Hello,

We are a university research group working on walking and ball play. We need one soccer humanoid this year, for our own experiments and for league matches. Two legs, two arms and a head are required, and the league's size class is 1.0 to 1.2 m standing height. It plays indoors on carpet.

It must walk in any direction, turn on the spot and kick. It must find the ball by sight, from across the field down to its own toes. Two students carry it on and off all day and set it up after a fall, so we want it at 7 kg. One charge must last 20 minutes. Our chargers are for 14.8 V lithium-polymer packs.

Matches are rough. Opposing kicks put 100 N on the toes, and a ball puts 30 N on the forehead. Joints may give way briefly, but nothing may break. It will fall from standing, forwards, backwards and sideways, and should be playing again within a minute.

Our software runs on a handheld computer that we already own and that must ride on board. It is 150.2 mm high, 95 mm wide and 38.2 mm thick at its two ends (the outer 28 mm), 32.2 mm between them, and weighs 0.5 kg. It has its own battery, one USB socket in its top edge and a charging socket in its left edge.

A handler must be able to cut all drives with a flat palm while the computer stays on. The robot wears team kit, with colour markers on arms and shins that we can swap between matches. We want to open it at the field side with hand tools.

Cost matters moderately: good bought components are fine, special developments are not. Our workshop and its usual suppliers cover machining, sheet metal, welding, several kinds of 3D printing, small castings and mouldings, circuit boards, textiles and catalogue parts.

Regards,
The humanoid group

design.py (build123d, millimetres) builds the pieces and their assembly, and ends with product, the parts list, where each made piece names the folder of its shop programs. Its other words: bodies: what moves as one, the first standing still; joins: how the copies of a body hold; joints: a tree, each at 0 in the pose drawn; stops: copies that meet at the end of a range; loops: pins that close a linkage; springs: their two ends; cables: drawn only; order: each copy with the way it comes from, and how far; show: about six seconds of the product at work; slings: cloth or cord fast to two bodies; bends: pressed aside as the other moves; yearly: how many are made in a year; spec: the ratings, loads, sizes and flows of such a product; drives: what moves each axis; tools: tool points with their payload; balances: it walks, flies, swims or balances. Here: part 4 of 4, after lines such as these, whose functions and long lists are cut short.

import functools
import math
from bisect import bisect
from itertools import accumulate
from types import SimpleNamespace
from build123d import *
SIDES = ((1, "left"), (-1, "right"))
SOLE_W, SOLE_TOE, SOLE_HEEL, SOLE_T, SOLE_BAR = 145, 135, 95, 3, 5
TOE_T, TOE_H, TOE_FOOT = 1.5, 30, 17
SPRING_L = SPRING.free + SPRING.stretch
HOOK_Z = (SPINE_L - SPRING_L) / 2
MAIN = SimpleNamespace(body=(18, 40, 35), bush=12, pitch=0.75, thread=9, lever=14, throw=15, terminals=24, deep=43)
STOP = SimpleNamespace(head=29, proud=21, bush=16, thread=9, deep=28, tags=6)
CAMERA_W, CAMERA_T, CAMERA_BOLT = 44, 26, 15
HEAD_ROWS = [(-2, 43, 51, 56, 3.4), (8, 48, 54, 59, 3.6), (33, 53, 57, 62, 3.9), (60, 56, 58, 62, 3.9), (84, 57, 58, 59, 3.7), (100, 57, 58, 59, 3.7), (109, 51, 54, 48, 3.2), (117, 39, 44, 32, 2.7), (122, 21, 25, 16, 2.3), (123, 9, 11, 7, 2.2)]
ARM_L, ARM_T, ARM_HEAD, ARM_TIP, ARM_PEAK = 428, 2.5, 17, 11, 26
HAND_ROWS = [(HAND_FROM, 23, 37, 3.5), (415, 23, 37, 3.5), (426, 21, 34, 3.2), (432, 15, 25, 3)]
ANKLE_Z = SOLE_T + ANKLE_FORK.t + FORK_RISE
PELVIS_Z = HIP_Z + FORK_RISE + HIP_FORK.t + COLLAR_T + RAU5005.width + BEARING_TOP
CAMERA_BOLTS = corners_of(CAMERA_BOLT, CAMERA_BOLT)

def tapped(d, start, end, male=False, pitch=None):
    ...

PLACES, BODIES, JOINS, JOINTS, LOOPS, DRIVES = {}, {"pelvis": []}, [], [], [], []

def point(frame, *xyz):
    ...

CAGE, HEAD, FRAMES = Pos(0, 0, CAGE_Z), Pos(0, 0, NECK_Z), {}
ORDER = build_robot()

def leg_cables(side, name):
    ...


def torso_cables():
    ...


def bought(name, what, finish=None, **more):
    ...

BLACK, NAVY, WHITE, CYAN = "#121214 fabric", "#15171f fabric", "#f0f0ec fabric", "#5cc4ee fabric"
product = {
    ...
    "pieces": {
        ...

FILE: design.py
        **bought("Computer", "handheld PC Sony Vaio UX, 1.33 GHz, with its own battery", "#2b2d33 plastic", grams=500),
        **bought("USB hub", "miniature USB 2.0 hub, 5 V, two ports", "black plastic", grams=7), **bought("Serial converter", "USB to RS-232 converter, 5 V, that plugs into the hub's end", "black plastic", grams=7),
        **bought("Battery", "lithium-polymer battery 2S 7.4 V 3200 mAh 25 C in a hard case, with protection and thermistor", "#30323a plastic", grams=165),
        **bought("Battery strap", "hook-and-loop strap 16 x 300", BLACK, material="fabric", grams=3),
        **bought("Marker tape", "hook-and-loop tape 20 wide, cut to 118", CYAN, material="fabric", grams=1),
        **bought("Stop switch", "emergency stop button 16 mm, latching mushroom head, one break contact, 30 V 1 A", "#b3261e plastic", grams=23, threads=[tapped(STOP.bush, (0, 0, 0), (0, 0, -STOP.thread), True, 1)]),
        **bought("Switch nut", "locking ring M16 x 1", "black plastic", material="PA6", grams=1, threads=[tapped(STOP.bush, (0, 0, 0), (0, 0, 4), pitch=1)]),
        **bought("Main switch", "toggle switch with thermal circuit breaker, one pole, 50 V DC 40 A", "black plastic", grams=43, threads=[tapped(MAIN.bush, (0, 0, 0), (0, 0, MAIN.thread), True, MAIN.pitch)]),
        **bought("Main switch nut", "panel nut M12 x 0.75", "zinc steel", grams=1.5, threads=[tapped(MAIN.bush, (0, 0, 0), (0, 0, 2.5), pitch=MAIN.pitch)]),
        **bought("Camera", "USB camera 752 x 480, 5 V", "black plastic", grams=41, threads=[*(tapped(3, (x, y, CAMERA_T), (x, y, CAMERA_T - 6)) for x, y in CAMERA_BOLTS), tapped(12, (0, 0, CAMERA_T), (0, 0, CAMERA_T - 8), pitch=0.5)]),
        **bought("Lens", "fisheye lens M12 x 0.5, 185 degrees", "blackened steel", grams=18, threads=[tapped(12, (0, 0, 0), (0, 0, -6), True, 0.5)]),
        **bought("Cable clip", "self-adhesive nylon cable clip 12 x 12", "black plastic", material="PA6", grams=0.5),
        **bought("Thigh cable tie", "nylon cable tie 2.5 x 100", "black plastic", material="PA6", grams=0.2), **bought("Shank cable tie", "nylon cable tie 2.5 x 80", "black plastic", material="PA6", grams=0.2),
        # Screws, pivot pins and nuts without a nylon insert are set with thread locker.
        **bought("Screw M2x5", "ISO4762 M2x5"), **bought("Screw M2x6", "ISO4762 M2x6"),
        **bought("Screw M2.5x5", "ISO7380 M2.5x5"), **bought("Screw M2.5x6", "ISO7380 M2.5x6"), **bought("Screw M2.5x8", "ISO7380 M2.5x8"), **bought("Screw M2.5x10", "ISO7380 M2.5x10"),
        **bought("Screw M3x8", "ISO7380 M3x8"), **bought("Screw M3x10", "ISO7380 M3x10"), **bought("Screw M3x14", "ISO7380 M3x14"),
        **bought("Sunk screw M3x10", "ISO10642 M3x10"), **bought("Tapping screw", "TAPPING 2.9x9.5"),
        **bought("Nut M3", "ISO4032 M3"), **bought("Lock nut M3", "ISO10511 M3"), **bought("Clinch nut", "CLINCH M5"), **bought("Dowel", "ISO2338 4x16"),
    },
    "bodies": BODIES,
    "joins": JOINS,
    "joints": JOINTS,
    "loops": LOOPS,
    "drives": DRIVES,
    "springs": [{"copy": "Waist spring-1", "from": ["pelvis", [0, 0, PELVIS_Z + HOOK_Z]], "to": ["torso", [0, 0, PELVIS_Z + HOOK_Z + SPRING_L]]}],
    "stops": [{"joint": "waist", "at": 0, "between": ["Spine tube-1", "Pelvis-1"]}],
    "slings": [["Shorts leg-1", "pelvis", "left thigh"], ["Shorts leg-2", "pelvis", "right thigh"]],
    "bends": [["Shorts leg-1", "Hip fork-1"], ["Shorts leg-2", "Hip fork-2"]],
    "tools": [{"on": f"Hand pad-{k}", "at": point(FRAMES[name]["arm"], HAND_ROWS[-1][0], 0, ARM_T + 10), "payload_kg": 0} for k, (_, name) in enumerate(SIDES, 1)],  # the hands only push and break a fall
    "balances": True,
    # Rails. Battery: two 7.4 V packs in series, 14.8 V, 80 A peak, by one harness of 4 mm2 and an XT60 plug to the power board.
    #     The main switch, a 40 A breaker, lies in the plus lead next to the pack, ahead of both rails; it is worked and reset from outside.
    #   Servo rail: 14.8 V, 10 A on average and 39 A with every servo at its rated torque, behind four MOSFETs.
    #     The stop button's break contact (two wires) holds them on; struck, it cuts all drives.
    #     An EX-106 takes 1.9 A at its rated torque and 5.6 A at its peak. Each has a 5 A slow fuse, a Micro-Fit contact (8.5 A)
    #     and a core of 0.34 mm2 in PTFE to itself, and the same for its return; the neck's fuse is of 2 A. No servo is fed through another.
    #   Logic rail: 14.8 V, 0.2 A, ahead of the MOSFETs, by a 0.5 A fuse and the link cable to the controller board, which makes 5 V, 0.5 A of it.
    #     The controller measures this rail, so that the computer warns of low packs even with the drives cut.
    #   Computer: its own battery, 7.4 V, 2 A, charged through the cage's left rear window. Its one USB socket feeds the hub, 5 V, 0.4 A,
    #     and through it the camera and the RS-232 converter.
    # Each servo holds its own driver and encoder, and takes supply and RS-485 from a plug on the power board:
    #   four cores each to the yaw, shoulder and neck servos; six to each hip roll, thigh, shank and ankle roll pair, of which four run on to the slave.
    #   In each pair a sync lead lets the master's position loop drive both motors. No axis has a brake.
    # The controller board terminates, biases and drives the bus through the link cable, reads accelerometer and gyroscopes on its own sockets,
    #   and talks to the computer by the serial cable and the converter.
    "cables": [*(one for side, name in SIDES for one in leg_cables(side, name)), *torso_cables()],
    "order": ORDER,
    "show": [
        {"move": {"neck": 60, "left thigh": 22, "left shank": 22, "right shoulder": 25, "left shoulder": -20}, "seconds": 0.6},
        {"move": {"neck": -50, "left thigh": 0, "left shank": 0, "right shoulder": 0, "left shoulder": 0}, "seconds": 0.6},
        {"move": {"neck": -20, "right thigh": 10, "right shank": 35, "right hip roll": 8, "right ankle roll": 8, "right hip yaw": -12, "right shoulder": 25, "left shoulder": -25}, "seconds": 0.8},
        {"move": {"right thigh": 40, "right shank": -30, "right shoulder": -35, "left shoulder": 45}, "seconds": 0.4},
        {"move": {"neck": 0, "right thigh": 0, "right shank": 0, "right hip roll": 0, "right ankle roll": 0, "right hip yaw": 0, "right shoulder": 0, "left shoulder": 0}, "seconds": 0.8},
        {"move": {"right shoulder": 170, "left shoulder": 170, "left hip roll": 15, "left ankle roll": 15, "left hip yaw": 15, "left thigh": 15, "left shank": 15}, "seconds": 1.4},
        {"move": {"right shoulder": 0, "left shoulder": 0, "left hip roll": 0, "left ankle roll": 0, "left hip yaw": 0, "left thigh": 0, "left shank": 0}, "seconds": 1.4},
    ],
    "spec": {
        "grams": 7000, "size": [None, None, 1050], "volts": 14.8, "run_hours": 0.33,
        "loads": [  # a kick, and a ball against the head: short blows that the frame bears, while servos and waist may give way
            {"on": "Toe plate-1", "newtons": 100, "way": [0, 1, 0], "at": point(FRAMES["left"]["foot"], 0, -SOLE_TOE, SOLE_T + TOE_H - ANKLE_Z)},
            {"on": "Head shell-1", "newtons": 30, "way": [0, 1, 0], "at": point(HEAD, 0, -HEAD_ROWS[4][2], HEAD_ROWS[4][0])},
        ],
    },
}
